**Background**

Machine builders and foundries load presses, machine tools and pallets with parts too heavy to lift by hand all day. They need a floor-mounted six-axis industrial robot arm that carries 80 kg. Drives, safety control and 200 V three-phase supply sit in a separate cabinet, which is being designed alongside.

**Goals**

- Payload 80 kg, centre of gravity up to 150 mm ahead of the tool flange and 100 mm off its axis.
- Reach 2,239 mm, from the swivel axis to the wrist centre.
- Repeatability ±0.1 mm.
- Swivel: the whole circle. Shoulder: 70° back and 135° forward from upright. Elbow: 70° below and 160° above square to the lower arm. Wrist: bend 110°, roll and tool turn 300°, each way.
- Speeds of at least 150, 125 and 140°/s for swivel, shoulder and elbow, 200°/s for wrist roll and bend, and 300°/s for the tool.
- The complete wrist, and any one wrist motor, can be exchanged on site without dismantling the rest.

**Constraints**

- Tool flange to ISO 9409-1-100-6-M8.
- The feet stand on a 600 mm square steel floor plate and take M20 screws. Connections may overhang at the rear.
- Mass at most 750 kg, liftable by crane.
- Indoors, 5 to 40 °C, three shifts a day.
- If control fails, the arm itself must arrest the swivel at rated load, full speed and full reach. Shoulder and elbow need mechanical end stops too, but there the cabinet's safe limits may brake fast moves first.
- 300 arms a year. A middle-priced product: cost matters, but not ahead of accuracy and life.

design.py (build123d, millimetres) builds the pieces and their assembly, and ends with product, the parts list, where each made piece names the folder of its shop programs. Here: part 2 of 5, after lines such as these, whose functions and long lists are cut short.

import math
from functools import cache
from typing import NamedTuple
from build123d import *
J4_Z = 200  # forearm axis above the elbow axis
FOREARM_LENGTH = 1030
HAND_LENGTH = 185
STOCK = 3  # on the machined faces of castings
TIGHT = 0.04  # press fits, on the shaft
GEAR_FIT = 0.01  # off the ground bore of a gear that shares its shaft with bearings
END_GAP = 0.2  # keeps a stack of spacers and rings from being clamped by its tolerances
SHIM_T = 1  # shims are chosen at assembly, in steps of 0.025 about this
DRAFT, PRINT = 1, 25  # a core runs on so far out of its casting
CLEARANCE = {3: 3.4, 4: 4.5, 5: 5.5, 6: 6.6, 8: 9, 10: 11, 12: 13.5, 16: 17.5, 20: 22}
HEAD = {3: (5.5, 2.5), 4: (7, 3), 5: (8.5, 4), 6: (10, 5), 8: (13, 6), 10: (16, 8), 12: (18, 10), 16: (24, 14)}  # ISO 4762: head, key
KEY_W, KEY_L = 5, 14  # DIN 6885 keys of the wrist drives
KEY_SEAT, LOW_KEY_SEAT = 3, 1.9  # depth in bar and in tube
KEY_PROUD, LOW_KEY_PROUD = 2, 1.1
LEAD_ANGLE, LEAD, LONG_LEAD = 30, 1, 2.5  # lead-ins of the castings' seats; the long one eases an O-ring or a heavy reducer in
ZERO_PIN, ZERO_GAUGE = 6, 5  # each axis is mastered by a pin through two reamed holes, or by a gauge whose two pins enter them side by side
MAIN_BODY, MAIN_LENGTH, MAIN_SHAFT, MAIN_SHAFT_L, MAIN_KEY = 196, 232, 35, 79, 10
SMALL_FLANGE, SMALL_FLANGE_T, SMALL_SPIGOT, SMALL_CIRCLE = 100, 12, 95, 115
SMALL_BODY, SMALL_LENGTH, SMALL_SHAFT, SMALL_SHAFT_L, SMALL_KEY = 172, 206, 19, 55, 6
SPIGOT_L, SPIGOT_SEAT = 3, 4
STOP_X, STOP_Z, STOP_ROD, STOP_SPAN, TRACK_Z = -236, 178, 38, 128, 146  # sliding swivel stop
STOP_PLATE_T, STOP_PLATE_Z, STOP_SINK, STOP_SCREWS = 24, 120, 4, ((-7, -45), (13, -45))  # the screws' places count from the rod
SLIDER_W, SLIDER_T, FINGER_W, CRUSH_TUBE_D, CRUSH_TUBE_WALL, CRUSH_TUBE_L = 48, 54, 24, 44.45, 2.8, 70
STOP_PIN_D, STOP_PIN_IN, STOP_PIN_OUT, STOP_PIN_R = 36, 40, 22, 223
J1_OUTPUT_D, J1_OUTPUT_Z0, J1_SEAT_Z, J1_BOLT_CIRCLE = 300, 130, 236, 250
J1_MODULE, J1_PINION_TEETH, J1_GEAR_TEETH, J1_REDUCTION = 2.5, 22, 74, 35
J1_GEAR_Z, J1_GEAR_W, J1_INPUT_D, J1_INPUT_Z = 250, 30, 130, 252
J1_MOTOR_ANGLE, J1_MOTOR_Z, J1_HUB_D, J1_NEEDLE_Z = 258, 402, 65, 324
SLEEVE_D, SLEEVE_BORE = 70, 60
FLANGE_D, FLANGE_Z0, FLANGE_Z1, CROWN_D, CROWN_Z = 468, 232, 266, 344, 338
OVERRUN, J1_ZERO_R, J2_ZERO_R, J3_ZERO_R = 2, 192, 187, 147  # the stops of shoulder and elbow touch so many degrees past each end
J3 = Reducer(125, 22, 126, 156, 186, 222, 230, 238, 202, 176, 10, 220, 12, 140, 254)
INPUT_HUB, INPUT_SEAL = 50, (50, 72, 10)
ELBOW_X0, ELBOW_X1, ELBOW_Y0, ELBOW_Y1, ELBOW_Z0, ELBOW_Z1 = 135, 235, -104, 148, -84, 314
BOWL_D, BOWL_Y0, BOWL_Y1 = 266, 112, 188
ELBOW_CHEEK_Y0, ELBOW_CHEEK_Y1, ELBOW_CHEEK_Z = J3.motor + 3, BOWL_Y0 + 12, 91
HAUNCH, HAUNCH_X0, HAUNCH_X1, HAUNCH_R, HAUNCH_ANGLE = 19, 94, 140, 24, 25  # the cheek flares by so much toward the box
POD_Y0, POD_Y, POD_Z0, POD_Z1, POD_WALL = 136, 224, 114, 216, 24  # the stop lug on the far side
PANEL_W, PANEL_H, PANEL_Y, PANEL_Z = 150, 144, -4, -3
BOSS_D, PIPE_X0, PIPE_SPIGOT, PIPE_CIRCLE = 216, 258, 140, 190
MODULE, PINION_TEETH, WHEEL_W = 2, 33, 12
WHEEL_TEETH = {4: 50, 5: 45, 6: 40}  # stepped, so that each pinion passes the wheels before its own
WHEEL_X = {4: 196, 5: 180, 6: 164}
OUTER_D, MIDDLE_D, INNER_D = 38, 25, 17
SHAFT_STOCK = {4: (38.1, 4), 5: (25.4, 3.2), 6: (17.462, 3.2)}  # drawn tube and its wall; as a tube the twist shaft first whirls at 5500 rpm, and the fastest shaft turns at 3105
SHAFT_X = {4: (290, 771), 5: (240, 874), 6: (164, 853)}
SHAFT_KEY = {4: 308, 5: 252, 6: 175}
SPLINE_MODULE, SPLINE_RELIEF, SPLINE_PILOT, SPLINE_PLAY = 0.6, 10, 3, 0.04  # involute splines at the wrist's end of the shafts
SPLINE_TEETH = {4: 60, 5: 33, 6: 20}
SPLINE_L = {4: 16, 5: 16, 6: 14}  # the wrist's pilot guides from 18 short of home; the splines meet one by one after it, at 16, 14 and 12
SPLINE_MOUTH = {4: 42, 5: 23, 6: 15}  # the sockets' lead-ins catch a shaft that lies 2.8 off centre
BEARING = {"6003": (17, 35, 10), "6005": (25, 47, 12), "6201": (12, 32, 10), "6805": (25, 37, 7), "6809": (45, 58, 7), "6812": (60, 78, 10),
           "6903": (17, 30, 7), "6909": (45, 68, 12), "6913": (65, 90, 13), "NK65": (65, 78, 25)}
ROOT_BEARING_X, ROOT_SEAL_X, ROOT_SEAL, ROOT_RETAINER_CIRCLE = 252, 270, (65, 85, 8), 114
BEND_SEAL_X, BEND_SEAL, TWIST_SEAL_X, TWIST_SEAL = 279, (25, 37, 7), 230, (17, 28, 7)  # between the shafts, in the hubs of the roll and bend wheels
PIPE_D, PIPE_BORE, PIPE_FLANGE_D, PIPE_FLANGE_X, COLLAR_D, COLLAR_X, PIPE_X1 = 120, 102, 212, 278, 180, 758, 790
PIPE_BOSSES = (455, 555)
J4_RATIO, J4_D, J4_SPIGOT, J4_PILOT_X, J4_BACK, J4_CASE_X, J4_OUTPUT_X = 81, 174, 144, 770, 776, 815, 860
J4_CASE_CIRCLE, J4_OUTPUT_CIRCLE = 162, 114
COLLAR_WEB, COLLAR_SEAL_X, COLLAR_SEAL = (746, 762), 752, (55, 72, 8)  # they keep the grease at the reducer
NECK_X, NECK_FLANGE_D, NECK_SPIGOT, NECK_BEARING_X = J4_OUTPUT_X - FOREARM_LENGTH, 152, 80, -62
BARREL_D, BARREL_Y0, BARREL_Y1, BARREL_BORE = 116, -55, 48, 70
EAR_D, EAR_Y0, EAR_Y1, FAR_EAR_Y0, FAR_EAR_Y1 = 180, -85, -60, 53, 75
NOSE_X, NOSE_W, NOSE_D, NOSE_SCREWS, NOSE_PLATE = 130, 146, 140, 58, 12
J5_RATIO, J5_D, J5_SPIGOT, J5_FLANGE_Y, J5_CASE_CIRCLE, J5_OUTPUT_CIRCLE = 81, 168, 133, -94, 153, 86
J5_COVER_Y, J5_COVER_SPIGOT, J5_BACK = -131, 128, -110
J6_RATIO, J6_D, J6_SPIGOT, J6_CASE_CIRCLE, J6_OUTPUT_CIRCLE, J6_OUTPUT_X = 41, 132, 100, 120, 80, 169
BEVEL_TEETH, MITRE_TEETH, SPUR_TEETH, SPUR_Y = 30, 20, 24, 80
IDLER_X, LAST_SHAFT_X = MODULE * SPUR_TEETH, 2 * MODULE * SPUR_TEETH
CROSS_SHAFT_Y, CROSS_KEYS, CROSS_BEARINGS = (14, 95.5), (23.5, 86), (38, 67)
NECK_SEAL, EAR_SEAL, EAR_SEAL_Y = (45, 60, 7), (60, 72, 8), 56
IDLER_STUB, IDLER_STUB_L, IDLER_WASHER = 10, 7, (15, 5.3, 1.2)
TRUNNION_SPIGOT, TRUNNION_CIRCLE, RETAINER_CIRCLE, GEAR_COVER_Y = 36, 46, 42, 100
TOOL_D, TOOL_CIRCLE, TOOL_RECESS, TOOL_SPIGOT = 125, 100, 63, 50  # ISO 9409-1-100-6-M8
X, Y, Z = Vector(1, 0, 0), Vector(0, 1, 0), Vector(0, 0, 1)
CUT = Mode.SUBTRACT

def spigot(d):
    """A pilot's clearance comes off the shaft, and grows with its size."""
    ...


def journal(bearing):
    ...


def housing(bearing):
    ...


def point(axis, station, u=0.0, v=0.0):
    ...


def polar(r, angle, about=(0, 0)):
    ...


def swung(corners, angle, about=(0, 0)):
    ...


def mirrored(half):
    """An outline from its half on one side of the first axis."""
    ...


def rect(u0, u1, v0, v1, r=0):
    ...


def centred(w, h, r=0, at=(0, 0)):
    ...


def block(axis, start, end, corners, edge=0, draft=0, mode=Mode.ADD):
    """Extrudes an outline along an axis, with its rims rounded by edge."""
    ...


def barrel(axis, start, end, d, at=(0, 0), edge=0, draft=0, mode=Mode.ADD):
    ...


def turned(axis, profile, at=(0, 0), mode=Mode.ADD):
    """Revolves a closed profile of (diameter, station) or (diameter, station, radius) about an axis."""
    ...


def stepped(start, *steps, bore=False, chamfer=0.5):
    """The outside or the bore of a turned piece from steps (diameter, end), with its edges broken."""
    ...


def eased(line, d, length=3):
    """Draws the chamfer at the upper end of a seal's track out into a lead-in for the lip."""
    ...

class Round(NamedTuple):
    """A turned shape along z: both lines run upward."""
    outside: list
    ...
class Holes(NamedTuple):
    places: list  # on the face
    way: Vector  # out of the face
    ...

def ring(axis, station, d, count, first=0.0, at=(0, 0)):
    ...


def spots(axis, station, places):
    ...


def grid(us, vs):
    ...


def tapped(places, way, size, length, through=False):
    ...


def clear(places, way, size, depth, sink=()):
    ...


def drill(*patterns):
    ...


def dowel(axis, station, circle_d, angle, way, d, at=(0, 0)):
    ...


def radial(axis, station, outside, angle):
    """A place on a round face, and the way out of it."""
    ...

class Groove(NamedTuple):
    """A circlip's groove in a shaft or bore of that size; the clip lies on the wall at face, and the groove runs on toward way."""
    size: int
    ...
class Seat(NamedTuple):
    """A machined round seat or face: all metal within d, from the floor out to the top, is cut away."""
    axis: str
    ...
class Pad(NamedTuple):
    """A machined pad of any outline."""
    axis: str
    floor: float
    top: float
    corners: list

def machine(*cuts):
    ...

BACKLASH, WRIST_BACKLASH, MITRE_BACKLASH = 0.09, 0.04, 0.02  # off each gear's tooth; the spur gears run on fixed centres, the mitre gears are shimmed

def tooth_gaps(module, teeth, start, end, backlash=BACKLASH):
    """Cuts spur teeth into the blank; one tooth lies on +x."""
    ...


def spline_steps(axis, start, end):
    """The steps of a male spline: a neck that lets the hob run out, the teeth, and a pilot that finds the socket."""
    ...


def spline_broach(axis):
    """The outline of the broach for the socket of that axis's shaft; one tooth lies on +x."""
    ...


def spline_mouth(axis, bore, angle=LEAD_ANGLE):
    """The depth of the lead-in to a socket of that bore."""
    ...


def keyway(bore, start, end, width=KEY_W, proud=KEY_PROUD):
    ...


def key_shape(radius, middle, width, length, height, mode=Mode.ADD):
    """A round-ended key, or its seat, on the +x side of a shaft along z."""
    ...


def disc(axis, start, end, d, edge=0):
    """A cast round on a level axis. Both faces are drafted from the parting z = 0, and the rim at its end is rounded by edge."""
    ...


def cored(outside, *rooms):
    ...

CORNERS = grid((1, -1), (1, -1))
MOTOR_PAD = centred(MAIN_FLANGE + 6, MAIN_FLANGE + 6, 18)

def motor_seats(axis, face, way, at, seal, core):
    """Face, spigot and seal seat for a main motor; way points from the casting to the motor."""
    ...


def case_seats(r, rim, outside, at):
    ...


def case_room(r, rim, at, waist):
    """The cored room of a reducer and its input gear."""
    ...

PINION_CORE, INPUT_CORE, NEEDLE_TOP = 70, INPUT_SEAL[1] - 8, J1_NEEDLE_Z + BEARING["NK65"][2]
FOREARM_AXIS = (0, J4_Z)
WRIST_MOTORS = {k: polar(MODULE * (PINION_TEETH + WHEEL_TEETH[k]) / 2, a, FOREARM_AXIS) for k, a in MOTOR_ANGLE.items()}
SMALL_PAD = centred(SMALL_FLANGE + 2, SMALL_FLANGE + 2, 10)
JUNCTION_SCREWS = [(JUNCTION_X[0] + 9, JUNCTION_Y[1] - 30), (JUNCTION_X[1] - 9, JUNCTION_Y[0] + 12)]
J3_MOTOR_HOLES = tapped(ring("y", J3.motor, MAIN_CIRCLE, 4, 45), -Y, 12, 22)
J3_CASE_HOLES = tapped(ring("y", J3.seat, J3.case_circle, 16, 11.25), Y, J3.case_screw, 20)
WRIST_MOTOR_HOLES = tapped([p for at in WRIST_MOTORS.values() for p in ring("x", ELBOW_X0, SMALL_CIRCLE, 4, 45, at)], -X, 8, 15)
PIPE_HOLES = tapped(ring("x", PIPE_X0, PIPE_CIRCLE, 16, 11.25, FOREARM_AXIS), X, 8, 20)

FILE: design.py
PANEL_HOLES = tapped(spots("x", ELBOW_X1, [(PANEL_Y + sy * (PANEL_W / 2 - 9), PANEL_Z + sz * (PANEL_H / 2 - 9)) for sy, sz in CORNERS]), X, 5, 12, True)
JUNCTION_HOLES = tapped(spots("z", POD_Z1, JUNCTION_SCREWS), Z, 6, 14)
J3_CASE_DOWEL, PIPE_DOWEL = dowel("y", J3.seat, J3.case_circle, 0, Y, 8), dowel("x", PIPE_X0, PIPE_CIRCLE, 0, X, 8, FOREARM_AXIS)
ELBOW_ZERO_HOLE = Holes([Vector(0, BOWL_Y1 - 42, -J3_ZERO_R)], -Y, ZERO_PIN, 38, through=True, reamed=True)
RIM_LUG_HOLES = tapped(spots("y", BOWL_Y1 - 42, [polar(147, a + b) for a in (180, 270) for b in (10, -10)]), -Y, 8, 38, True)  # for limit-switch dogs
DRAIN_HOLES = clear(spots("x", ELBOW_X0 + STOCK, grid((-52, -4), (-45, 40))), -X, 8, 12)
GEAR_ROOM_PORT = Holes([point("y", ELBOW_Y0 - 8, 192, 134)], -Y, 10, 28, 14, True)
GEAR_ROOM_TOP_PORT = Holes([point("z", ELBOW_Z1, 178, WRIST_MOTORS[6][0])], Z, 10, 22, 14, True)  # lets the old grease out
J3_PORT = Holes([point("z", -101, -45, 92)], -Z, 10, 44, 14, True)
ELBOW_NEAR = motor_seats("y", J3.motor, -1, (0, 0), INPUT_SEAL, INPUT_CORE)
ELBOW_FAR = case_seats(J3, BOWL_Y1, BOWL_D, (0, 0))
ELBOW_FRONT = [Seat("x", PIPE_X0, PIPE_X0 + STOCK, BOSS_D + 2, PIPE_SPIGOT - 6, FOREARM_AXIS), Seat("x", PIPE_X0 - 8, PIPE_X0, PIPE_SPIGOT, PIPE_SPIGOT - 6, FOREARM_AXIS, LEAD)]
ELBOW_REAR = [cut for at in WRIST_MOTORS.values() for cut in (Pad("x", ELBOW_X0, ELBOW_X0 - STOCK, centred(SMALL_FLANGE + 4, SMALL_FLANGE + 4, 11, at)), Seat("x", ELBOW_X0 + SPIGOT_SEAT, ELBOW_X0, SMALL_SPIGOT, 78, at, LEAD))]


def elbow_haunch():
    """Leads the cheek's top and sides into the back wall of the box."""
    with BuildPart() as haunch:
        block("x", HAUNCH_X1, HAUNCH_X0, rect(ELBOW_CHEEK_Y0 - HAUNCH, ELBOW_CHEEK_Y1 + HAUNCH, ELBOW_Z0 - HAUNCH_R, ELBOW_CHEEK_Z + HAUNCH, HAUNCH_R), draft=HAUNCH_ANGLE)
        split(bisect_by=Plane.XY.offset(ELBOW_Z0 + 6))
    return haunch.part


@cache
def elbow_outside():
    with BuildPart() as elbow:
        back = ELBOW_X0 + STOCK
        box = [(ELBOW_Y0, ELBOW_Z0, 6), (ELBOW_Y1, ELBOW_Z0, 6), (ELBOW_Y1, 60, 30), (170, POD_Z0), (POD_Y, POD_Z0, 4), (POD_Y, POD_Z1, 4), (POD_Y0, POD_Z1, 5), (POD_Y0, 268, 16), (40, ELBOW_Z1, 30), (ELBOW_Y0, ELBOW_Z1, 8)]
        block("x", back, ELBOW_X1, box, edge=3)
        for at in WRIST_MOTORS.values():
            block("x", ELBOW_X0 - STOCK, back + 5, swung(SMALL_PAD, 0, at))
        barrel("x", ELBOW_X1 - 20, PIPE_X0 + STOCK, BOSS_D - 10, FOREARM_AXIS)
        barrel("x", ELBOW_X1 - 12, PIPE_X0 + STOCK, BOSS_D, FOREARM_AXIS, edge=2)
        block("z", ELBOW_Z1 - 14, ELBOW_Z1 + 8, rect(205, 246, -48, -6, 4), edge=2)
        block("x", ELBOW_X1 + 5, PIPE_X0 - 2, swung(rect(100, 116, -24, 24, 3), 104, FOREARM_AXIS), edge=1.5)
        block("y", ELBOW_Y0 + 5, ELBOW_Y0 - 4, rect(back + 1, back + 14, 96, ELBOW_Z1 - 6, 3), edge=1.5)  # rim beside the motors
        barrel("y", ELBOW_Y0 + 5, ELBOW_Y0 - 6, 16, (back + 18, 104), edge=1.5)
        for x in (back + 2, 208):  # equipment rails
            block("y", ELBOW_Y0 + 5, ELBOW_Y0 - 12, rect(x, x + 20, 168, 256, 3), edge=2)
        block("y", ELBOW_Y0 + 5, ELBOW_Y0 - 6, rect(210, 226, 250, 274, 3), edge=1.5)  # a step at the end of the front rail
        block("y", ELBOW_Y0 + 5, ELBOW_Y0 - 3, rect(back + 4, ELBOW_X1 - 12, ELBOW_Z0 + 7, 78, 3), edge=1.5)  # raised field on the lower box
        barrel("y", ELBOW_Y0 + 5, GEAR_ROOM_PORT.places[0].Y, 32, (192, 134), edge=2)
        # The cheek that carries the elbow's motor and reducer
        block("y", ELBOW_CHEEK_Y0, ELBOW_CHEEK_Y1, [(-96, -96, 24), (100, -96, 10), (150, ELBOW_Z0 + 1), (150, ELBOW_CHEEK_Z), (-96, ELBOW_CHEEK_Z, 24)], edge=3)
        add(elbow_haunch())
        block("y", J3.motor - STOCK, J3.motor + 10, MOTOR_PAD)
        block("z", ELBOW_Z0 + 2, ELBOW_Z0 + 16, [(150, -28), (100, -12), (100, 30), (150, 30)], edge=2)
        turned("y", [(0, BOWL_Y0), (BOWL_D - 16, BOWL_Y0, 4), (BOWL_D - 16, BOWL_Y0 + 22), (BOWL_D, BOWL_Y0 + 22, 3), (BOWL_D, BOWL_Y1 + STOCK), (0, BOWL_Y1 + STOCK)])
        for angle in (180, 270):
            block("y", BOWL_Y1 - 42, BOWL_Y1 - 4, swung(rect(118, 160, -48, 48, 6), angle), edge=2)
        barrel("z", -88, J3_PORT.places[0].Z, 30, (-45, 92), edge=2)
        block("y", POD_Y + 5, POD_Y0 + 4, rect(back + POD_WALL, ELBOW_X1 - 14, POD_Z0 + POD_WALL, POD_Z1 - POD_WALL, 12), edge=5, mode=CUT)  # pocket of the stop lug
    return elbow.part


@cache
def elbow_rooms():
    """The gear room, the lower box, and the room of the elbow reducer."""
    back = ELBOW_X0 + STOCK
    with BuildPart() as gears:
        barrel("x", 157, 221, 150, FOREARM_AXIS, edge=6)
        barrel("x", 200, PIPE_X0 + PRINT, PIPE_SPIGOT - 6, FOREARM_AXIS)
        for at in WRIST_MOTORS.values():
            barrel("x", ELBOW_X0 - PRINT, 216, 78, at, edge=6)
        barrel("x", 161, 219, 56, (72, 250), edge=6)
    with BuildPart() as box:
        block("x", back + 12, ELBOW_X1 - 12, rect(ELBOW_Y0 + 13, ELBOW_Y1 - 14, ELBOW_Z0 + 13, 78, 10), edge=6)
        block("x", back + 22, ELBOW_X1 - 14, [(10, 60), (124, 60), (124, 144, 10), (70, 144, 10), (10, 92, 10)], edge=6)
        block("x", 94, back + 24, rect(40, 110, ELBOW_Z0 + 16, 74, 10), edge=6)
        block("x", ELBOW_X1 - 20, ELBOW_X1 + 2 * PRINT, centred(PANEL_W - 38, PANEL_H - 38, 10, (PANEL_Y, PANEL_Z)))
    with BuildPart() as reducer:
        case_room(J3, BOWL_Y1, (0, 0), 156)
        block("y", 58, 109, centred(164, 160, 30), edge=6)
    return gears.part, box.part, reducer.part


def make_elbow_housing():
    with BuildPart() as elbow:
        add(cored(elbow_outside(), *elbow_rooms()))
        machine(*ELBOW_NEAR, *ELBOW_FAR, *ELBOW_FRONT, *ELBOW_REAR)
        drill(J3_MOTOR_HOLES, J3_CASE_HOLES, WRIST_MOTOR_HOLES, PIPE_HOLES, PANEL_HOLES, JUNCTION_HOLES, RIM_LUG_HOLES, DRAIN_HOLES, GEAR_ROOM_PORT, GEAR_ROOM_TOP_PORT, J3_PORT,
              J3_CASE_DOWEL.hole, PIPE_DOWEL.hole, ELBOW_ZERO_HOLE)
    return elbow.part


# ---- Forearm pipe: along x, at the elbow's stations
PIPE_FLANGE_HOLES = clear(ring("x", PIPE_FLANGE_X, PIPE_CIRCLE, 16, 11.25), X, 8, PIPE_FLANGE_X - PIPE_X0)
COLLAR_HOLES = clear(ring("x", COLLAR_X, J4_CASE_CIRCLE, 12, 15), -X, 6, PIPE_X1 - COLLAR_X)
PIPE_BOSS_HOLES = tapped(spots("z", 86, [(x, 0) for x in PIPE_BOSSES]), Z, 8, 16)  # for a dress pack
ROOT_RETAINER_HOLES = tapped(ring("x", ROOT_BEARING_X, ROOT_RETAINER_CIRCLE, 4, 45), -X, 4, 11)
PIPE_DOWEL_HOLE, J4_CASE_DOWEL = PIPE_DOWEL._replace(place=PIPE_DOWEL.place - Z * J4_Z).mate, dowel("x", PIPE_X1, J4_CASE_CIRCLE, 0, X, 6)
COLLAR_PORT = Holes(*radial("x", COLLAR_X + 8, COLLAR_D, 60), 8, 27, 14, True)  # grease in
PIPE_ZERO_HOLE = Holes(*radial("x", COLLAR_X + 22, COLLAR_D, 30), ZERO_GAUGE, 8, reamed=True)
PIPE_ROOT = Round(stepped(ROOT_BEARING_X, (spigot(PIPE_SPIGOT), PIPE_X0), (PIPE_FLANGE_D, PIPE_FLANGE_X + 3))[:-2] + [(PIPE_FLANGE_D, PIPE_FLANGE_X + 3)],
                  stepped(ROOT_BEARING_X, (housing("6913"), ROOT_BEARING_X + BEARING["6913"][2]), (ROOT_SEAL[1], ROOT_SEAL_X + ROOT_SEAL[2]), bore=True)[:-2] + [(ROOT_SEAL[1], ROOT_SEAL_X + ROOT_SEAL[2])])
SCREW_FACES = [(172, PIPE_FLANGE_X, 1), (150, COLLAR_X, -1)]  # turned under the screws' heads: from this diameter, where they run out at 45 degrees; station, side
PIPE_LAND = ROOT_SEAL[1] - 7
PIPE_END = [Seat("x", PIPE_X1, PIPE_X1 + STOCK, COLLAR_D + 2, J4_SPIGOT - 6), Seat("x", J4_PILOT_X - 2, PIPE_X1, J4_SPIGOT, J4_SPIGOT - 6, lead=LEAD),
            Seat("x", COLLAR_SEAL_X, COLLAR_WEB[1], COLLAR_SEAL[1], COLLAR_SEAL[1] - 8, lead=LEAD)]


@cache
def pipe_outside():
    with BuildPart() as pipe:
        disc("x", ROOT_BEARING_X - STOCK, PIPE_FLANGE_X - STOCK, PIPE_SPIGOT + 2 * STOCK)
        disc("x", PIPE_X0 - STOCK - 1, PIPE_FLANGE_X + STOCK, PIPE_FLANGE_D + 2 * STOCK)
        disc("x", COLLAR_X - STOCK, PIPE_X1 + STOCK, COLLAR_D)
        turned("x", [(0, PIPE_FLANGE_X + 1), (170, PIPE_FLANGE_X + 1), (170, PIPE_FLANGE_X + 1.5), (158, PIPE_FLANGE_X + 1.5, 4), (154, 296, 6), (PIPE_D, 304, 18), (PIPE_D, 736, 20),
                     (142, COLLAR_X - 1.5, 3), (150, COLLAR_X - 1.5), (150, COLLAR_X), (0, COLLAR_X)])
        for x in PIPE_BOSSES:
            barrel("z", 50, 86, 34, (x, 0), edge=2, draft=2 * DRAFT)
        for angle in (200, 270):
            block("x", COLLAR_X + 2, COLLAR_X + 20, swung(rect(87, 95, -20, 20, 2), angle), edge=1.5)
    return pipe.part


@cache
def pipe_room():
    with BuildPart() as room:
        land, (web, collar) = PIPE_END[2].cored, COLLAR_WEB
        turned("x", [(0, PIPE_X0), (PIPE_LAND, PIPE_X0), (PIPE_LAND, 286), (PIPE_BORE, 306, 20), (PIPE_BORE, web, 10), (land, web), (land, collar), (122, collar, 5), (J4_SPIGOT - 6, J4_PILOT_X - 4),
                     (J4_SPIGOT - 6, PIPE_X1), (0, PIPE_X1)])
        disc("x", ROOT_BEARING_X - 3 * PRINT, PIPE_X0 + 5, PIPE_LAND)
        disc("x", PIPE_X1 - 5, PIPE_X1 + 3 * PRINT, J4_SPIGOT - 6)
    return room.part


def make_forearm_pipe():
    with BuildPart() as pipe:
        add(cored(pipe_outside(), pipe_room()))
        out, bore = PIPE_ROOT
        turned("x", [(0, 240), (240, 240), (240, out[-1][1]), *out[::-1], *bore, (0, bore[-1][1])], mode=CUT)
        for inner, face, way in SCREW_FACES:
            turned("x", [(inner, face), (240, face), (240, face + STOCK * way), (inner - 2 * STOCK, face + STOCK * way)], mode=CUT)
        machine(*PIPE_END)
        drill(PIPE_FLANGE_HOLES, COLLAR_HOLES, PIPE_BOSS_HOLES, ROOT_RETAINER_HOLES, PIPE_DOWEL_HOLE, J4_CASE_DOWEL.hole, COLLAR_PORT, PIPE_ZERO_HOLE)
    return pipe.part


# ---- Wrist body
NECK_HOLES = tapped(ring("x", NECK_X, J4_OUTPUT_CIRCLE, 12, 15), -X, 8, 16)
J5_OUTPUT_HOLES = tapped(ring("y", BARREL_Y0, J5_OUTPUT_CIRCLE, 12, 15), -Y, 8, 17)
TRUNNION_HOLES = tapped(ring("y", BARREL_Y1, TRUNNION_CIRCLE, 6, 30), Y, 5, 10)
WRIST_PORTS = [Holes([side * (BARREL_D / 2 + 3)], side, 10, 28, 14, True) for side in (Z, -Z)]  # grease in and out
J4_OUTPUT_DOWEL, J5_OUTPUT_DOWEL = dowel("x", NECK_X, J4_OUTPUT_CIRCLE, 0, -X, 6), dowel("y", BARREL_Y0, J5_OUTPUT_CIRCLE, 0, -Y, 6)
J5_ZERO = (-47, 0)
BODY_ZERO_HOLES = [Holes(*radial("x", NECK_X + 12, NECK_FLANGE_D, 30), ZERO_GAUGE, 8, reamed=True), Holes(spots("y", BARREL_Y1 - 1, [J5_ZERO]), Y, ZERO_PIN, 7, reamed=True)]
NECK_CORE, NECK_BORE, NECK_BORE_X = 60, 65, -24  # bored on past the tips of the bend pinion
NECK_END = Round(stepped(NECK_X - 4, (spigot(NECK_SPIGOT), NECK_X), (NECK_FLANGE_D + 4, NECK_X + 1))[:4],
                 Seat("x", NECK_BEARING_X + BEARING["6909"][2], NECK_X - 4, housing("6909"), NECK_CORE, lead=LONG_LEAD).profile
                 + stepped(NECK_BEARING_X + BEARING["6909"][2], (NECK_BORE, NECK_BORE_X), bore=True)[:-2] + [(NECK_BORE, NECK_BORE_X)])
BODY_NEAR = [Seat("y", BARREL_Y0, BARREL_Y0 - STOCK, BARREL_D + 2, BARREL_BORE - 4), Seat("y", BARREL_Y0 + 6, BARREL_Y0, BARREL_BORE, BARREL_BORE - 4, lead=LEAD)]
BODY_FAR = [Seat("y", BARREL_Y1, BARREL_Y1 + STOCK, 80, TRUNNION_SPIGOT - 5), Seat("y", 29, BARREL_Y1, TRUNNION_SPIGOT, TRUNNION_SPIGOT - 5, lead=LEAD)]


@cache
def body_outside():
    with BuildPart() as body:
        disc("y", BARREL_Y0 - STOCK, BARREL_Y1 - 0.5, BARREL_D, 8)
        disc("y", 0, BARREL_Y1 + STOCK, 76)
        disc("x", NECK_X - 4 - STOCK, -150, NECK_SPIGOT + 2 * STOCK)
        disc("x", NECK_X - STOCK, -145, NECK_FLANGE_D, 3)
        turned("x", [(0, -148), (124, -148), (124, -146.5), (108, -146.5, 5), (102, -128, 30), (91, -80, 60), (91, -20), (0, -20)])
        for port in WRIST_PORTS:
            block("z", 0, 15 * port.way.Z, rect(NECK_X + 2, -148, -82, -70, 1.5), draft=2 * DRAFT)
            barrel("z", 40 * port.way.Z, port.places[0].Z, 25, edge=1.5, draft=2 * DRAFT)
    return body.part


@cache
def body_room():
    with BuildPart() as room:
        turned("y", [(0, -50), (BARREL_BORE - 4, -50), (BARREL_BORE - 4, -48), (BARREL_BORE, -36), (BARREL_BORE, 30, 5), (0, 30)])
        disc("y", BARREL_Y0 - STOCK - PRINT, -40, BARREL_BORE - 4)
        disc("y", 0, BARREL_Y1 + STOCK + PRINT, TRUNNION_SPIGOT - 5)
        disc("x", NECK_X - 2 * PRINT, -20, NECK_CORE)
    return room.part


def make_wrist_body():
    with BuildPart() as body:
        add(cored(body_outside(), body_room()))
        out, bore = NECK_END
        turned("x", [(0, -190), (170, -190), (170, NECK_X), *out[::-1], *bore, (0, bore[-1][1])], mode=CUT)
        machine(*BODY_NEAR, *BODY_FAR)
        drill(NECK_HOLES, J5_OUTPUT_HOLES, TRUNNION_HOLES, *WRIST_PORTS, J4_OUTPUT_DOWEL.hole, J5_OUTPUT_DOWEL.hole, *BODY_ZERO_HOLES)
    return body.part


# ---- Wrist fork
LAST_SHAFT = (LAST_SHAFT_X, 0)
J5_CASE_HOLES = Holes(ring("y", EAR_Y0, J5_CASE_CIRCLE, 12, 15), -Y, 6, EAR_Y1 - EAR_Y0, 14, True)
J6_CASE_HOLES = tapped(ring("x", NOSE_X, J6_CASE_CIRCLE, 12, 15), X, 5, 9)
NOSE_HOLES = tapped(spots("x", NOSE_X, grid((NOSE_SCREWS, -NOSE_SCREWS), (NOSE_SCREWS, -NOSE_SCREWS))), X, 8, 16)
GEAR_COVER_SCREWS = mirrored([(-34, 34), (18, 45), (70, 38), (118, 34)])
GEAR_COVER_HOLES = tapped(spots("y", FAR_EAR_Y1, GEAR_COVER_SCREWS), Y, 5, 12)
LAST_RETAINER_HOLES = tapped(ring("y", FAR_EAR_Y1, RETAINER_CIRCLE, 3, 60, LAST_SHAFT), Y, 4, 10)
IDLER_SEAT = Seat("y", FAR_EAR_Y1 - IDLER_STUB_L - 1, FAR_EAR_Y1, IDLER_STUB, 0, (IDLER_X, 0))
IDLER_SCREW_HOLE = tapped(spots("y", IDLER_SEAT.floor, [IDLER_SEAT.at]), Y, 5, IDLER_SEAT.floor - FAR_EAR_Y0, True)
J5_CASE_DOWEL, J6_CASE_DOWEL = dowel("y", EAR_Y0, J5_CASE_CIRCLE, 30, -Y, 6), dowel("x", NOSE_X, J6_CASE_CIRCLE, 0, X, 6)
FORK_ZERO_HOLE = Holes(spots("y", FAR_EAR_Y1, [J5_ZERO]), Y, ZERO_PIN, FAR_EAR_Y1 - FAR_EAR_Y0, through=True, reamed=True)
FORK_PORTS = [tapped([Vector(104, 0, 0) + side * 30], side, 6, 6, True) for side in (Z, -Z)]  # grease in and out
FAR_EAR = mirrored([(-60, 26, 14), (-22, 64, 14), (22, NOSE_W / 2, 14), (NOSE_X + STOCK, NOSE_W / 2)])
GEAR_COVER = mirrored([(-55, 24, 16), (-24, 55, 16), (24, 55, 30), (NOSE_X - 2, 42, 11)])
EAR_BEARING_Y = FAR_EAR_Y1 - BEARING["6812"][2] - END_GAP  # under the gear cover; it slides on the trunnion, so the bend reducer alone locates the fork
MITRE_ROOF_Y = CROSS_BEARINGS[0] - 3  # as cored, 3 clear of the hub of the gear below
FORK_NEAR = [Seat("y", EAR_Y0, EAR_Y0 - STOCK, EAR_D + 2, J5_SPIGOT - 6), Seat("y", EAR_Y1 + 1, EAR_Y0, J5_SPIGOT, J5_SPIGOT - 6, lead=LEAD)]
FORK_FAR = [Pad("y", FAR_EAR_Y1, FAR_EAR_Y1 + STOCK, rect(-62, NOSE_X + 6, -60, 60, 10)), Seat("y", EAR_BEARING_Y, FAR_EAR_Y1, housing("6812"), EAR_SEAL[1] - 6, lead=LEAD),
            Seat("y", CROSS_BEARINGS[0], FAR_EAR_Y1, housing("6903"), 25, LAST_SHAFT, LEAD), Seat("y", EAR_SEAL_Y, EAR_BEARING_Y, EAR_SEAL[1], EAR_SEAL[1] - 6, lead=LEAD)]
FORK_FRONT = [Pad("x", NOSE_X, NOSE_X + STOCK, rect(-84, 84, -84, 84, 10)), Seat("x", NOSE_X - 5, NOSE_X, J6_SPIGOT, 44, lead=LEAD)]


@cache
def fork_outside():
    with BuildPart() as fork:
        half, front = NOSE_W / 2, NOSE_X + STOCK
        block("y", FAR_EAR_Y0, FAR_EAR_Y1 - 1, FAR_EAR, edge=3)
        block("y", FAR_EAR_Y1 - 5, FAR_EAR_Y1 + STOCK, GEAR_COVER)
        block("y", EAR_Y1, -half - 2, mirrored([(20, 80), (70, half), (front, half)]), edge=3)
        block("x", 116, front, centred(NOSE_W + 1, NOSE_W + 1, 14))
        for y0, y1 in ((-45, EAR_Y1 - 3), (45, FAR_EAR_Y0 + 3)):
            block("y", y0, y1, rect(100, 120, 1 - half, half - 1, 4))
        turned("y", [(0, EAR_Y0 - STOCK), (EAR_D, EAR_Y0 - STOCK), (EAR_D, EAR_Y1 + 0.5, 3), (0, EAR_Y1 + 0.5)])
        block("y", -31, FAR_EAR_Y0 + 3, [(LAST_SHAFT_X - 30, -30, 29.9), (120, -30), (120, 30), (LAST_SHAFT_X - 30, 30, 29.9)], edge=4)
        barrel("y", 40, FAR_EAR_Y1 + 10, FORK_FAR[1].cored, mode=CUT)
        barrel("y", EAR_Y0 - 10, -50, J5_SPIGOT - 6, mode=CUT)
    return fork.part


@cache
def fork_room():
    """Of the last mitre pair."""
    with BuildPart() as room:
        block("y", -24, MITRE_ROOF_Y, [(LAST_SHAFT_X - 24, -24, 23.9), (NOSE_X + PRINT, -24), (NOSE_X + PRINT, 24), (LAST_SHAFT_X - 24, 24, 23.9)])
        barrel("y", 30, FAR_EAR_Y1 + PRINT, FORK_FAR[2].cored, LAST_SHAFT)
    return room.part


def make_wrist_fork():
    with BuildPart() as fork:
        add(cored(fork_outside(), fork_room()))
        machine(*FORK_NEAR, *FORK_FAR, IDLER_SEAT, *FORK_FRONT)
        drill(J5_CASE_HOLES, J6_CASE_HOLES, NOSE_HOLES, GEAR_COVER_HOLES, LAST_RETAINER_HOLES, IDLER_SCREW_HOLE, *FORK_PORTS, J5_CASE_DOWEL.hole, J6_CASE_DOWEL.hole, FORK_ZERO_HOLE)
    return fork.part


# ---- Turned pieces and gears: all lie along z, at the stations of their joint
def blank(shape, *grooves):
    turned("z", shape.profile)
    for g in grooves:
        turned("z", rect(g.d, g.size + (-1 if g.inside else 1), *g.span), mode=CUT)


def blind(start, floor, d, end):
    """A bore with a flat floor, open at the upper end."""
    return [(0, start), (0, floor), (d, floor), (d, end - 0.5), (d + 1, end)]


def tip(module, teeth):
    return module * (teeth + 2)


J1_SHAFT_END = J1_MOTOR_Z - MAIN_SHAFT_L
J1_PINION_SCREW_Z, J1_HUB_Z, J1_WAIST = J1_SHAFT_END - 64, J1_MOTOR_Z - 5, (46, 303)  # the waist lets the hob run out
J1_PINION_TEETH_Z = (J1_GEAR_Z - 2, J1_GEAR_Z + J1_GEAR_W + 2)
J1_PINION = Round(stepped(J1_PINION_TEETH_Z[0], (tip(J1_MODULE, J1_PINION_TEETH), J1_PINION_TEETH_Z[1]), J1_WAIST, (J1_HUB_D, J1_HUB_Z)),
                  [(20, J1_PINION_TEETH_Z[0]), (20, J1_PINION_SCREW_Z), (CLEARANCE[10], J1_PINION_SCREW_Z), (CLEARANCE[10], J1_SHAFT_END), (MAIN_SHAFT, J1_SHAFT_END), (MAIN_SHAFT, J1_HUB_Z - 0.5), (MAIN_SHAFT + 1, J1_HUB_Z)])
J1_PINION_KEYWAY = (J1_SHAFT_END + 5, J1_HUB_Z)
MAIN_KEY_PROUD, SMALL_KEY_PROUD = 3, 2.5


def make_swivel_pinion():
    with BuildPart() as pinion:
        blank(J1_PINION)
        tooth_gaps(J1_MODULE, J1_PINION_TEETH, *J1_PINION_TEETH_Z)
        keyway(MAIN_SHAFT, J1_PINION_KEYWAY[0], J1_PINION_KEYWAY[1] + 1, MAIN_KEY, MAIN_KEY_PROUD)
    return pinion.part


CENTRE_WEB_Z, CENTRE_CIRCLE, J1_INPUT_BORE = 266, 106, 76

CENTRE_GEAR = Round(stepped(J1_GEAR_Z, (tip(J1_MODULE, J1_GEAR_TEETH), J1_GEAR_Z + J1_GEAR_W)),
                    stepped(J1_GEAR_Z, (J1_INPUT_D, J1_INPUT_Z), (J1_INPUT_BORE, CENTRE_WEB_Z), (156, J1_GEAR_Z + J1_GEAR_W), bore=True))
CENTRE_GEAR_HOLES = clear(ring("z", CENTRE_WEB_Z, CENTRE_CIRCLE, 6), Z, 8, CENTRE_WEB_Z - J1_INPUT_Z)


def make_centre_gear():
    with BuildPart() as gear:
        blank(CENTRE_GEAR)
        tooth_gaps(J1_MODULE, J1_GEAR_TEETH, J1_GEAR_Z, J1_GEAR_Z + J1_GEAR_W)
        drill(CENTRE_GEAR_HOLES)
    return gear.part


CABLE_SLEEVE = Round(stepped(J1_OUTPUT_Z0, (spigot(SLEEVE_D), CROWN_Z), chamfer=1), stepped(J1_OUTPUT_Z0, (SLEEVE_BORE, CROWN_Z), bore=True, chamfer=1))


def make_cable_sleeve():
    with BuildPart() as sleeve:
        blank(CABLE_SLEEVE)
    return sleeve.part


# A wrist pinion covers its motor's whole shaft, bottoms on its end, and is drawn against it by one screw
PINION_X, SMALL_SHAFT_END, PINION_HUB_D, PINION_WEB = ELBOW_X0 + 5, ELBOW_X0 + SMALL_SHAFT_L, 34, 5
PINION_TEETH_X = {k: (x - 1, x + WHEEL_W + 1) for k, x in WHEEL_X.items()}
PINION_KEYWAY = (PINION_X, SMALL_SHAFT_END - 3)


def pinion_shape(axis):
    (start, end), seat = PINION_TEETH_X[axis], SMALL_SHAFT_END + PINION_WEB
    bore = [(SMALL_SHAFT + 1, PINION_X), (SMALL_SHAFT, PINION_X + 0.5), (SMALL_SHAFT, SMALL_SHAFT_END), (CLEARANCE[6], SMALL_SHAFT_END), (CLEARANCE[6], seat)]
    return Round(stepped(PINION_X, (PINION_HUB_D, start), (tip(MODULE, PINION_TEETH), end), *[(PINION_HUB_D, seat)] * (end < seat)), bore + [(11, seat), (11, end)] * (end > seat))


def pinion(axis):
    with BuildPart() as gear:
        blank(pinion_shape(axis))
        tooth_gaps(MODULE, PINION_TEETH, *PINION_TEETH_X[axis])
        keyway(SMALL_SHAFT, PINION_KEYWAY[0] - 1, PINION_KEYWAY[1], SMALL_KEY, SMALL_KEY_PROUD)
    return gear.part


def make_j4_pinion():
    return pinion(4)


def make_j5_pinion():
    return pinion(5)


def make_j6_pinion():
    return pinion(6)


# Each wheel is warmed and pressed home on the bench, while its shaft stands on its other end. One ball bearing, held both ways on both rings, locates wheel and shaft.
# The bend and twist wheels each have a second bearing, a steady, whose outer ring floats. Behind the bearings a lip seal closes each gap between the shafts, and the keyways end short of the shafts' ends.
# The far ends slide in their splines as the warm aluminium pipe grows 0.3, and part there when the wrist is taken off.
MIDDLE_BEARING_X, MIDDLE_STEADY_X, INNER_BEARING_X, INNER_STEADY_X, ROLL_HUB_X, STEADY_FLOAT = 263, 197, 185, 221, 322, 2
WHEEL_TIP = {k: tip(MODULE, teeth) for k, teeth in WHEEL_TEETH.items()}
WHEEL_BORE = {4: OUTER_D, 5: MIDDLE_D - GEAR_FIT, 6: INNER_D - GEAR_FIT}
MIDDLE_SHOULDER, INNER_SHOULDER = MIDDLE_BEARING_X + BEARING["6005"][2], INNER_BEARING_X + BEARING["6003"][2]
MIDDLE_STEADY_END, INNER_STEADY_END = MIDDLE_STEADY_X + BEARING["6809"][2], INNER_STEADY_X + BEARING["6903"][2]
ROOT_SEAL_END, BEND_SEAL_END, TWIST_SEAL_END = ROOT_SEAL_X + ROOT_SEAL[2], BEND_SEAL_X + BEND_SEAL[2], TWIST_SEAL_X + TWIST_SEAL[2]
WHEELS = {
    4: Round(eased(stepped(WHEEL_X[4], (WHEEL_TIP[4], WHEEL_X[4] + WHEEL_W), (71, ROOT_BEARING_X), (journal("6913"), ROOT_SEAL_END + 4), (52, ROLL_HUB_X)), journal("6913")),
             stepped(WHEEL_X[4], (housing("6809"), MIDDLE_STEADY_END + STEADY_FLOAT), (50, MIDDLE_BEARING_X - 6), (housing("6005"), MIDDLE_SHOULDER), (42, BEND_SEAL_X - 1), (BEND_SEAL[1], BEND_SEAL_END),
                     (34, SHAFT_X[4][0]), (WHEEL_BORE[4], ROLL_HUB_X), bore=True)),
    5: Round(stepped(WHEEL_X[5], (WHEEL_TIP[5], WHEEL_X[5] + WHEEL_W), (49, MIDDLE_STEADY_X), (journal("6809"), MIDDLE_STEADY_END + 1), (42, MIDDLE_BEARING_X - 4), (31, MIDDLE_BEARING_X - END_GAP)),
             stepped(WHEEL_X[5], (housing("6003"), INNER_SHOULDER), (32, INNER_STEADY_X - 4), (housing("6903"), INNER_STEADY_END + STEADY_FLOAT), (TWIST_SEAL[1], TWIST_SEAL_END),
                     (22, SHAFT_X[5][0]), (WHEEL_BORE[5], MIDDLE_BEARING_X - END_GAP), bore=True, chamfer=0.4)),
    6: Round(stepped(WHEEL_X[6] - 3, (30, WHEEL_X[6]), (WHEEL_TIP[6], WHEEL_X[6] + WHEEL_W), (30, INNER_BEARING_X - 3), (22, INNER_BEARING_X - END_GAP)),
             blind(WHEEL_X[6] - 3, SHAFT_X[6][0], WHEEL_BORE[6], INNER_BEARING_X - END_GAP)),  # its floor keeps the grease out of the tube
}
WHEEL_GROOVES = {4: [Groove(65, ROOT_BEARING_X + BEARING["6913"][2]), Groove(47, MIDDLE_BEARING_X, -1)], 5: [Groove(35, INNER_BEARING_X, -1)], 6: []}
WHEEL_KEYWAYS = {k: (SHAFT_X[k][0] + 3, shape.span[1]) for k, shape in WHEELS.items()}


def wheel(axis):
    with BuildPart() as gear:
        blank(WHEELS[axis], *WHEEL_GROOVES[axis])
        tooth_gaps(MODULE, WHEEL_TEETH[axis], WHEEL_X[axis], WHEEL_X[axis] + WHEEL_W)
        keyway(WHEEL_BORE[axis], *WHEEL_KEYWAYS[axis], proud=LOW_KEY_PROUD)
    return gear.part


def make_roll_wheel():
    return wheel(4)


def make_bend_wheel():
    return wheel(5)


def make_twist_wheel():
    return wheel(6)


SHAFT_D = {4: OUTER_D, 5: MIDDLE_D, 6: INNER_D}
SHAFT_GROOVES = {4: [], 5: [Groove(MIDDLE_D, MIDDLE_SHOULDER, snap=True)], 6: [Groove(INNER_D, x, snap=True) for x in (INNER_SHOULDER, INNER_STEADY_END)]}  # ground in
ROLL_SPLINE = (SHAFT_X[4][1] - SPLINE_PILOT - SPLINE_L[4], SHAFT_X[4][1] - SPLINE_PILOT)
SOCKET = {k: (SHAFT_X[k][1] - SPLINE_L[k] - SPLINE_PILOT, SHAFT_X[k][1]) for k in (5, 6)}
SHAFT_STEPS = {4: [(OUTER_D + TIGHT, ROLL_HUB_X), (spigot(OUTER_D), ROLL_SPLINE[0] - SPLINE_RELIEF), *spline_steps(4, *ROLL_SPLINE)],
               5: [(journal("6005"), SHAFT_X[5][1])], 6: [(journal("6003"), SHAFT_X[6][1])]}


def shaft_bore(axis):
    (stock, wall), (start, end) = SHAFT_STOCK[axis], SHAFT_X[axis]
    bore = stock - 2 * wall
    return [(bore, start), (bore, end - spline_mouth(axis, bore, 45)), (SPLINE_MOUTH[axis], end)] if axis in SOCKET else [(bore, start), (bore, end)]


SHAFTS = {k: Round(stepped(SHAFT_X[k][0], *SHAFT_STEPS[k], chamfer=0.4), shaft_bore(k)) for k in SHAFT_X}


def drive_shaft(axis):
    """Drawn tube, ground over its length. The roll shaft ends in a spline, the other two in a socket for one."""
    with BuildPart() as shaft:
        blank(SHAFTS[axis], *SHAFT_GROOVES[axis])
        key_shape(SHAFT_D[axis] / 2 - LOW_KEY_SEAT, SHAFT_KEY[axis], KEY_W, KEY_L, 4, CUT)
        if axis in SOCKET:
            block("z", *SOCKET[axis], spline_broach(axis), mode=CUT)
        else:
            tooth_gaps(SPLINE_MODULE, SPLINE_TEETH[axis], *ROLL_SPLINE, SPLINE_PLAY)
    return shaft.part


def make_roll_shaft():
    return drive_shaft(4)


def make_bend_shaft():
    return drive_shaft(5)


def make_twist_shaft():
    return drive_shaft(6)


# The two couplings carry the first mitre gears on bearings of the wrist's own. Their stations count from the wrist centre toward the elbow
# A shim behind the hub sets the mesh of each mitre gear, and a shim on the outer rings takes the end float out of the neck and of each cross shaft
MITRE_HUB, MITRE_BACK, MITRE_SCREW_Z, BEND_GEAR_KEY, BEND_GEAR_BACK, SHIM_D = 28, 32, 27.5, 36, 46, 21
BEND_HUB_END, BEND_HUB_KEY, TWIST_SEAT = 86, 74, MITRE_BACK + SHIM_T + BEARING["6003"][2]
NECK_SPACER_L = (5 - NECK_X + NECK_BEARING_X - BEARING["6909"][2] - SHIM_T) / 2
REAR_BEARING = NECK_SPACER_L - NECK_BEARING_X
NECK_SHIM_Z = REAR_BEARING + BEARING["6909"][2]
NECK_SEAL_SEAT = NECK_SEAL[2] + 2
NECK_SEAL_END, COUPLING_SEAL_END = NECK_SHIM_Z + SHIM_T + NECK_SEAL_SEAT, 107  # these two seals keep the wrist's grease out of the forearm
COUPLING_SPLINE = {k: (FOREARM_LENGTH - end - 1, FOREARM_LENGTH - end - 1 + SPLINE_L[k]) for k, (_, end) in SOCKET.items()}
COUPLING_BORE, COUPLING_FLOOR = 14.5, 116
BEND_COUPLING = Round(eased(stepped(-NECK_BEARING_X, (52, 2 - NECK_BEARING_X), (55, REAR_BEARING - 2), (52, REAR_BEARING), (journal("6909"), NECK_SEAL_END + 3),
                                    (23, COUPLING_SPLINE[5][0] - SPLINE_RELIEF), *spline_steps(5, *COUPLING_SPLINE[5])), journal("6909")),
                      stepped(-NECK_BEARING_X, (BEARING["6909"][0] - GEAR_FIT, BEND_HUB_END + END_GAP), (housing("6805"), BEND_HUB_END + BEARING["6805"][2] + END_GAP), (34.5, BEND_HUB_END + 12),
                              (TWIST_SEAL[1], COUPLING_SEAL_END), (23, COUPLING_FLOOR), bore=True)[:-2]
                      + [(23, COUPLING_FLOOR), (COUPLING_BORE, COUPLING_FLOOR), (COUPLING_BORE, COUPLING_SPLINE[5][1] + SPLINE_PILOT)])
BEND_COUPLING_KEYWAY = (-NECK_BEARING_X, BEND_HUB_END - 3)
TWIST_COUPLING = Round(eased(stepped(CROSS_SHAFT_Y[0], (journal("6003"), TWIST_SEAT), (SHIM_D, BEND_HUB_END - 2), (journal("6805"), BEND_HUB_END + 11), (TWIST_SEAL[0], COUPLING_FLOOR - 4),
                                     (tip(SPLINE_MODULE, SPLINE_TEETH[6]), COUPLING_SPLINE[6][0] - SPLINE_RELIEF), *spline_steps(6, *COUPLING_SPLINE[6])), TWIST_SEAL[0]))
TWIST_COUPLING_GROOVE = Groove(MIDDLE_D, BEND_HUB_END + BEARING["6805"][2])


def make_bend_coupling():
    with BuildPart() as coupling:
        blank(BEND_COUPLING)
        keyway(BEARING["6909"][0], *BEND_COUPLING_KEYWAY, proud=LOW_KEY_PROUD)
        tooth_gaps(SPLINE_MODULE, SPLINE_TEETH[5], *COUPLING_SPLINE[5], SPLINE_PLAY)
    return coupling.part


def make_twist_coupling():
    with BuildPart() as coupling:
        blank(TWIST_COUPLING, TWIST_COUPLING_GROOVE)
        key_shape(INNER_D / 2 - KEY_SEAT, CROSS_KEYS[0], KEY_W, KEY_L, 4, CUT)
        tooth_gaps(SPLINE_MODULE, SPLINE_TEETH[6], *COUPLING_SPLINE[6], SPLINE_PLAY)
    return coupling.part


NECK_SPACER = Round(stepped(0, (BEARING["6909"][1] - 0.1, NECK_SPACER_L)), stepped(0, (58, NECK_SPACER_L - NECK_SEAL_SEAT), (NECK_SEAL[1], NECK_SPACER_L), bore=True))
NECK_RING, NECK_RING_GROOVE = BEARING["6909"][1] - 5, (10, 14)  # the rear spacer carries the neck's seal, and an O-ring closes the way round it


def make_neck_spacer():
    with BuildPart() as spacer:
        blank(NECK_SPACER)
        turned("z", rect(NECK_RING, BEARING["6909"][1], *NECK_RING_GROOVE), mode=CUT)
    return spacer.part


SPACER_RING_T, SPUR_END = CROSS_BEARINGS[0] - MITRE_BACK - SHIM_T, SPUR_Y + WHEEL_W + 1
SPUR_HUB_Y = CROSS_BEARINGS[1] + BEARING["6903"][2] + SPACER_RING_T
CROSS_SHAFT = Round(stepped(CROSS_SHAFT_Y[0], (journal("6903"), CROSS_BEARINGS[0] + BEARING["6903"][2]), (20.5, CROSS_BEARINGS[1]), (journal("6903"), CROSS_SHAFT_Y[1])))
CROSS_SHAFT_GROOVE = Groove(INNER_D, SPUR_END)


def make_cross_shaft():
    with BuildPart() as shaft:
        blank(CROSS_SHAFT, CROSS_SHAFT_GROOVE)
        for middle in CROSS_KEYS:
            key_shape(INNER_D / 2 - KEY_SEAT, middle, KEY_W, KEY_L, 4, CUT)
    return shaft.part


SPUR_TIP, SPUR_BORE = tip(MODULE, SPUR_TEETH), INNER_D + 0.02  # pushed on by hand, between a spacer ring and a circlip
SPUR_GEAR = Round(stepped(SPUR_HUB_Y, (26, SPUR_Y), (SPUR_TIP, SPUR_END)), stepped(SPUR_HUB_Y, (SPUR_BORE, SPUR_END), bore=True))
IDLER_BEARING_Y = SPUR_Y + 1.5
IDLER_WASHER_Y = IDLER_BEARING_Y + BEARING["6201"][2]
IDLER_GROOVE = Groove(BEARING["6201"][1], IDLER_WASHER_Y)
IDLER = Round(stepped(SPUR_Y, (SPUR_TIP, SPUR_Y + WHEEL_W), (42, CROSS_SHAFT_Y[1])), stepped(SPUR_Y, (28, IDLER_BEARING_Y), (housing("6201"), CROSS_SHAFT_Y[1]), bore=True))
# The pin's stub slips into the fork; one screw clamps the bearing's inner ring and the pin's collar down on it
IDLER_PIN = Round(stepped(FAR_EAR_Y1 - IDLER_STUB_L, (spigot(IDLER_STUB), FAR_EAR_Y1), (17, IDLER_BEARING_Y), (journal("6201"), IDLER_WASHER_Y - END_GAP)))


def make_spur_gear():
    with BuildPart() as gear:
        blank(SPUR_GEAR)
        tooth_gaps(MODULE, SPUR_TEETH, SPUR_Y, SPUR_END, WRIST_BACKLASH)
        keyway(SPUR_BORE, *SPUR_GEAR.span)
    return gear.part


def make_idler():
    with BuildPart() as gear:
        blank(IDLER, IDLER_GROOVE)
        tooth_gaps(MODULE, SPUR_TEETH, SPUR_Y, SPUR_Y + WHEEL_W, WRIST_BACKLASH)
    return gear.part


def make_idler_pin():
    with BuildPart() as pin:
        blank(IDLER_PIN)
        barrel("z", *IDLER_PIN.span, CLEARANCE[5], mode=CUT)
    return pin.part


TRUNNION = Round(stepped(CROSS_BEARINGS[0] - 3, (spigot(TRUNNION_SPIGOT), BARREL_Y1), (journal("6812"), FAR_EAR_Y1)),
                 stepped(CROSS_BEARINGS[0] - 3, (25, CROSS_BEARINGS[0]), (housing("6903"), FAR_EAR_Y1), bore=True))
TRUNNION_SCREW_HOLES = clear(ring("z", FAR_EAR_Y1, TRUNNION_CIRCLE, 6, 30), Z, 5, FAR_EAR_Y1 - BARREL_Y1, (9.5, 15))
TRUNNION_RETAINER_HOLES = tapped(ring("z", FAR_EAR_Y1, RETAINER_CIRCLE, 3, 60), Z, 4, 10)


def make_trunnion():
    with BuildPart() as trunnion:
        blank(TRUNNION)
        drill(TRUNNION_SCREW_HOLES, TRUNNION_RETAINER_HOLES)
    return trunnion.part


# ---- The wrist's outside
COVER_Z, COVER_FLANGE = -J5_FLANGE_Y, 5
ROUND_COVER = Round(stepped(COVER_Z, (J5_D, COVER_Z + COVER_FLANGE), (141, 113), (124, 123), chamfer=1)[:-2] + [(124, 123), (98, -J5_COVER_Y)],
                    stepped(COVER_Z, (J5_COVER_SPIGOT, 111), (110, 119), bore=True)[:-2] + [(110, 119), (0, 119), (0, -J5_COVER_Y)])
ROUND_COVER_HOLES = clear(ring("z", COVER_Z + COVER_FLANGE, J5_CASE_CIRCLE, 4), Z, 4, COVER_FLANGE)
ROUND_COVER_RELIEFS = Holes(ring("z", COVER_Z + COVER_FLANGE, J5_CASE_CIRCLE, 12, 15), Z, HEAD[6][0] + 1, COVER_FLANGE, through=True)  # for the heads of the reducer's screws


def make_round_cover():
    with BuildPart() as cover:
        blank(ROUND_COVER)
        drill(ROUND_COVER_HOLES, ROUND_COVER_RELIEFS)
    return cover.part


NOSE_BLANK_D, NOSE_CORNER = 200, 14
NOSE = Round([(NOSE_BLANK_D, NOSE_X), (NOSE_BLANK_D, NOSE_X + NOSE_PLATE), (NOSE_D, NOSE_X + NOSE_PLATE), (NOSE_D, 155), (NOSE_D - 4, 157), (130, 157), (130, 166), (128, 167)],
             stepped(NOSE_X, (J6_D + 0.1, 149), (110, 167), bore=True))
NOSE_SCREW_HOLES = clear(spots("z", NOSE_X + NOSE_PLATE, grid((NOSE_SCREWS, -NOSE_SCREWS), (NOSE_SCREWS, -NOSE_SCREWS))), Z, 8, NOSE_PLATE)
NOSE_OUTLINE = centred(NOSE_W, NOSE_W, NOSE_CORNER)
NOSE_ZERO_HOLE, TOOL_ZERO_HOLE = (Holes(*radial("z", z, d, 30), ZERO_GAUGE, 6, reamed=True) for z, d in ((162, 130), (HAND_LENGTH - 8, TOOL_D)))


def make_nose():
    with BuildPart() as nose:
        blank(NOSE)
        block("z", NOSE_X - 1, HAND_LENGTH, NOSE_OUTLINE, mode=Mode.INTERSECT)
        drill(NOSE_SCREW_HOLES, NOSE_ZERO_HOLE)
    return nose.part


# Mates with ISO 9409-1-100-6-M8: rim 125, recess 63 H7, six M8 and one 8 H7 on a circle of 100.
TOOL_FLANGE = Round(stepped(J6_OUTPUT_X - 3, (spigot(TOOL_SPIGOT), J6_OUTPUT_X), (TOOL_D, HAND_LENGTH), chamfer=1),
                    [(0, J6_OUTPUT_X - 3), (0, HAND_LENGTH - 8), (TOOL_RECESS, HAND_LENGTH - 8), (TOOL_RECESS, HAND_LENGTH - 1), (TOOL_RECESS + 2, HAND_LENGTH)])
TOOL_HOLES = tapped(ring("z", HAND_LENGTH, TOOL_CIRCLE, 6), Z, 8, HAND_LENGTH - J6_OUTPUT_X, True)
TOOL_PIN_HOLE = Holes(ring("z", HAND_LENGTH, TOOL_CIRCLE, 1, 90), Z, 8, HAND_LENGTH - J6_OUTPUT_X, through=True, reamed=True)
TOOL_FLANGE_HOLES = clear(ring("z", HAND_LENGTH, J6_OUTPUT_CIRCLE, 12, 15), Z, 6, HAND_LENGTH - J6_OUTPUT_X, (11, 7))
TOOL_DOWEL = dowel("z", J6_OUTPUT_X, J6_OUTPUT_CIRCLE, 90, -Z, 6)


def make_tool_flange():
    with BuildPart() as flange:
        blank(TOOL_FLANGE)
        drill(TOOL_HOLES, TOOL_PIN_HOLE, TOOL_FLANGE_HOLES, TOOL_DOWEL.hole, TOOL_ZERO_HOLE)
    return flange.part


GEAR_POCKET_Z, GEAR_POCKET_D, GEAR_POCKET_W, GEAR_COVER_CHAMFER = 97, 72, 58, 2
GEAR_COVER_SCREW_HOLES = clear(spots("z", GEAR_COVER_Y, GEAR_COVER_SCREWS), Z, 5, GEAR_COVER_Y - FAR_EAR_Y1, (9.5, 5))
GEAR_POCKET = rect(-GEAR_POCKET_W / 2, LAST_SHAFT_X + GEAR_POCKET_W / 2, -GEAR_POCKET_W / 2, GEAR_POCKET_W / 2, GEAR_POCKET_W / 2 - 1)
GEAR_COVER_ZERO_HOLE = clear(spots("z", GEAR_COVER_Y, [J5_ZERO]), Z, ZERO_PIN, GEAR_COVER_Y - FAR_EAR_Y1)


def gear_cover_port(side, share):
    """Square to a side of the cover, so far along it."""
    a, b = (Vector(*GEAR_COVER[k][:2], SPUR_Y + WHEEL_W / 2) for k in (side, side + 1))
    return Holes([a + (b - a) * share], Z.cross(b - a).normalized(), 6, 21, 10, True)


GEAR_COVER_PORTS = [gear_cover_port(1, 0.45), gear_cover_port(4, 0.33)]  # grease in and out


def make_gear_cover():
    with BuildPart() as cover:
        block("z", FAR_EAR_Y1, GEAR_COVER_Y, GEAR_COVER)
        chamfer(cover.faces().sort_by(Axis.Z)[-1].edges(), GEAR_COVER_CHAMFER)
        block("z", FAR_EAR_Y1, GEAR_POCKET_Z, GEAR_POCKET, mode=CUT)
        barrel("z", FAR_EAR_Y1, GEAR_POCKET_Z, GEAR_POCKET_D, mode=CUT)
        drill(GEAR_COVER_SCREW_HOLES, GEAR_COVER_ZERO_HOLE, *GEAR_COVER_PORTS)
    return cover.part


# ---- Swivel stop: the turret's pin pushes the slider against a crush tube, 1 degree past either end of a whole turn
# A tube holds the drive's peak torque. In a crash it folds up by 50 at 85 kN, and takes the 4 kJ of rated load, full speed and full reach.
# The rod hands that force to the plate at the other end, which presses on the end of its bed, so the grey iron is not pulled or bent. After a crash the frame and the pin are renewed.
SLIDER_SIDE = [(SLIDER_W / 2, TRACK_Z + 0.2 - STOP_Z, 2), (SLIDER_W / 2, 24, 1.5), (FINGER_W / 2, 24, 10), (FINGER_W / 2, FLANGE_Z0 - 3 - STOP_Z, 2)]
SLIDER = SLIDER_SIDE + [(-u, v, r) for u, v, r in reversed(SLIDER_SIDE)]
SLIDER_BORE = Seat("x", -SLIDER_W / 2 - 0.5, SLIDER_W / 2, STOP_ROD, 0, lead=LEAD)
STOP_ROD_SHAPE = Round(stepped(-STOP_SPAN - STOP_SINK, (STOP_ROD - 0.1, STOP_SPAN + STOP_SINK), chamfer=0.3))
STOP_ROD_HOLES = [tapped([Z * end], Z * math.copysign(1, end), 16, 32) for end in STOP_ROD_SHAPE.span]
STOP_PLATE = [(-43, STOP_PLATE_Z - STOP_Z, 2), (26, STOP_PLATE_Z - STOP_Z, 4), (26, 26, 20), (-18, 26, 10), (-43, 14, 3)]
STOP_PLATE_SINKS = [Seat("z", STOP_PLATE_T - STOP_SINK, STOP_PLATE_T, STOP_ROD, CLEARANCE[16], lead=0.5), Seat("z", STOP_SINK, 0, STOP_ROD, CLEARANCE[16], lead=0.5)]  # for the rod, and for its screw's head
STOP_PLATE_BORES = [clear(spots("z", STOP_PLATE_T, places), Z, size, STOP_PLATE_T) for places, size in (([(0, 0)], 16), (STOP_SCREWS, 10))]
CRUSH_TUBE = Round(*[[(d, 0), (d, CRUSH_TUBE_L)] for d in (CRUSH_TUBE_D, CRUSH_TUBE_D - 2 * CRUSH_TUBE_WALL)])
STOP_PIN = Round(stepped(-STOP_PIN_OUT, (STOP_PIN_D + TIGHT, STOP_PIN_IN), chamfer=1))


def make_stop_slider():
    with BuildPart() as slider:
        block("z", -SLIDER_T / 2, SLIDER_T / 2, SLIDER)
        machine(SLIDER_BORE)
    return slider.part


def make_stop_rod():
    with BuildPart() as rod:
        blank(STOP_ROD_SHAPE)
        drill(*STOP_ROD_HOLES)
    return rod.part


def make_stop_plate():
    with BuildPart() as plate:
        block("z", 0, STOP_PLATE_T, STOP_PLATE)
        drill(*STOP_PLATE_BORES)
        machine(*STOP_PLATE_SINKS)
    return plate.part


def make_crush_tube():
    with BuildPart() as tube:
        blank(CRUSH_TUBE)
    return tube.part


def make_stop_pin():
    with BuildPart() as pin:
        blank(STOP_PIN)
    return pin.part
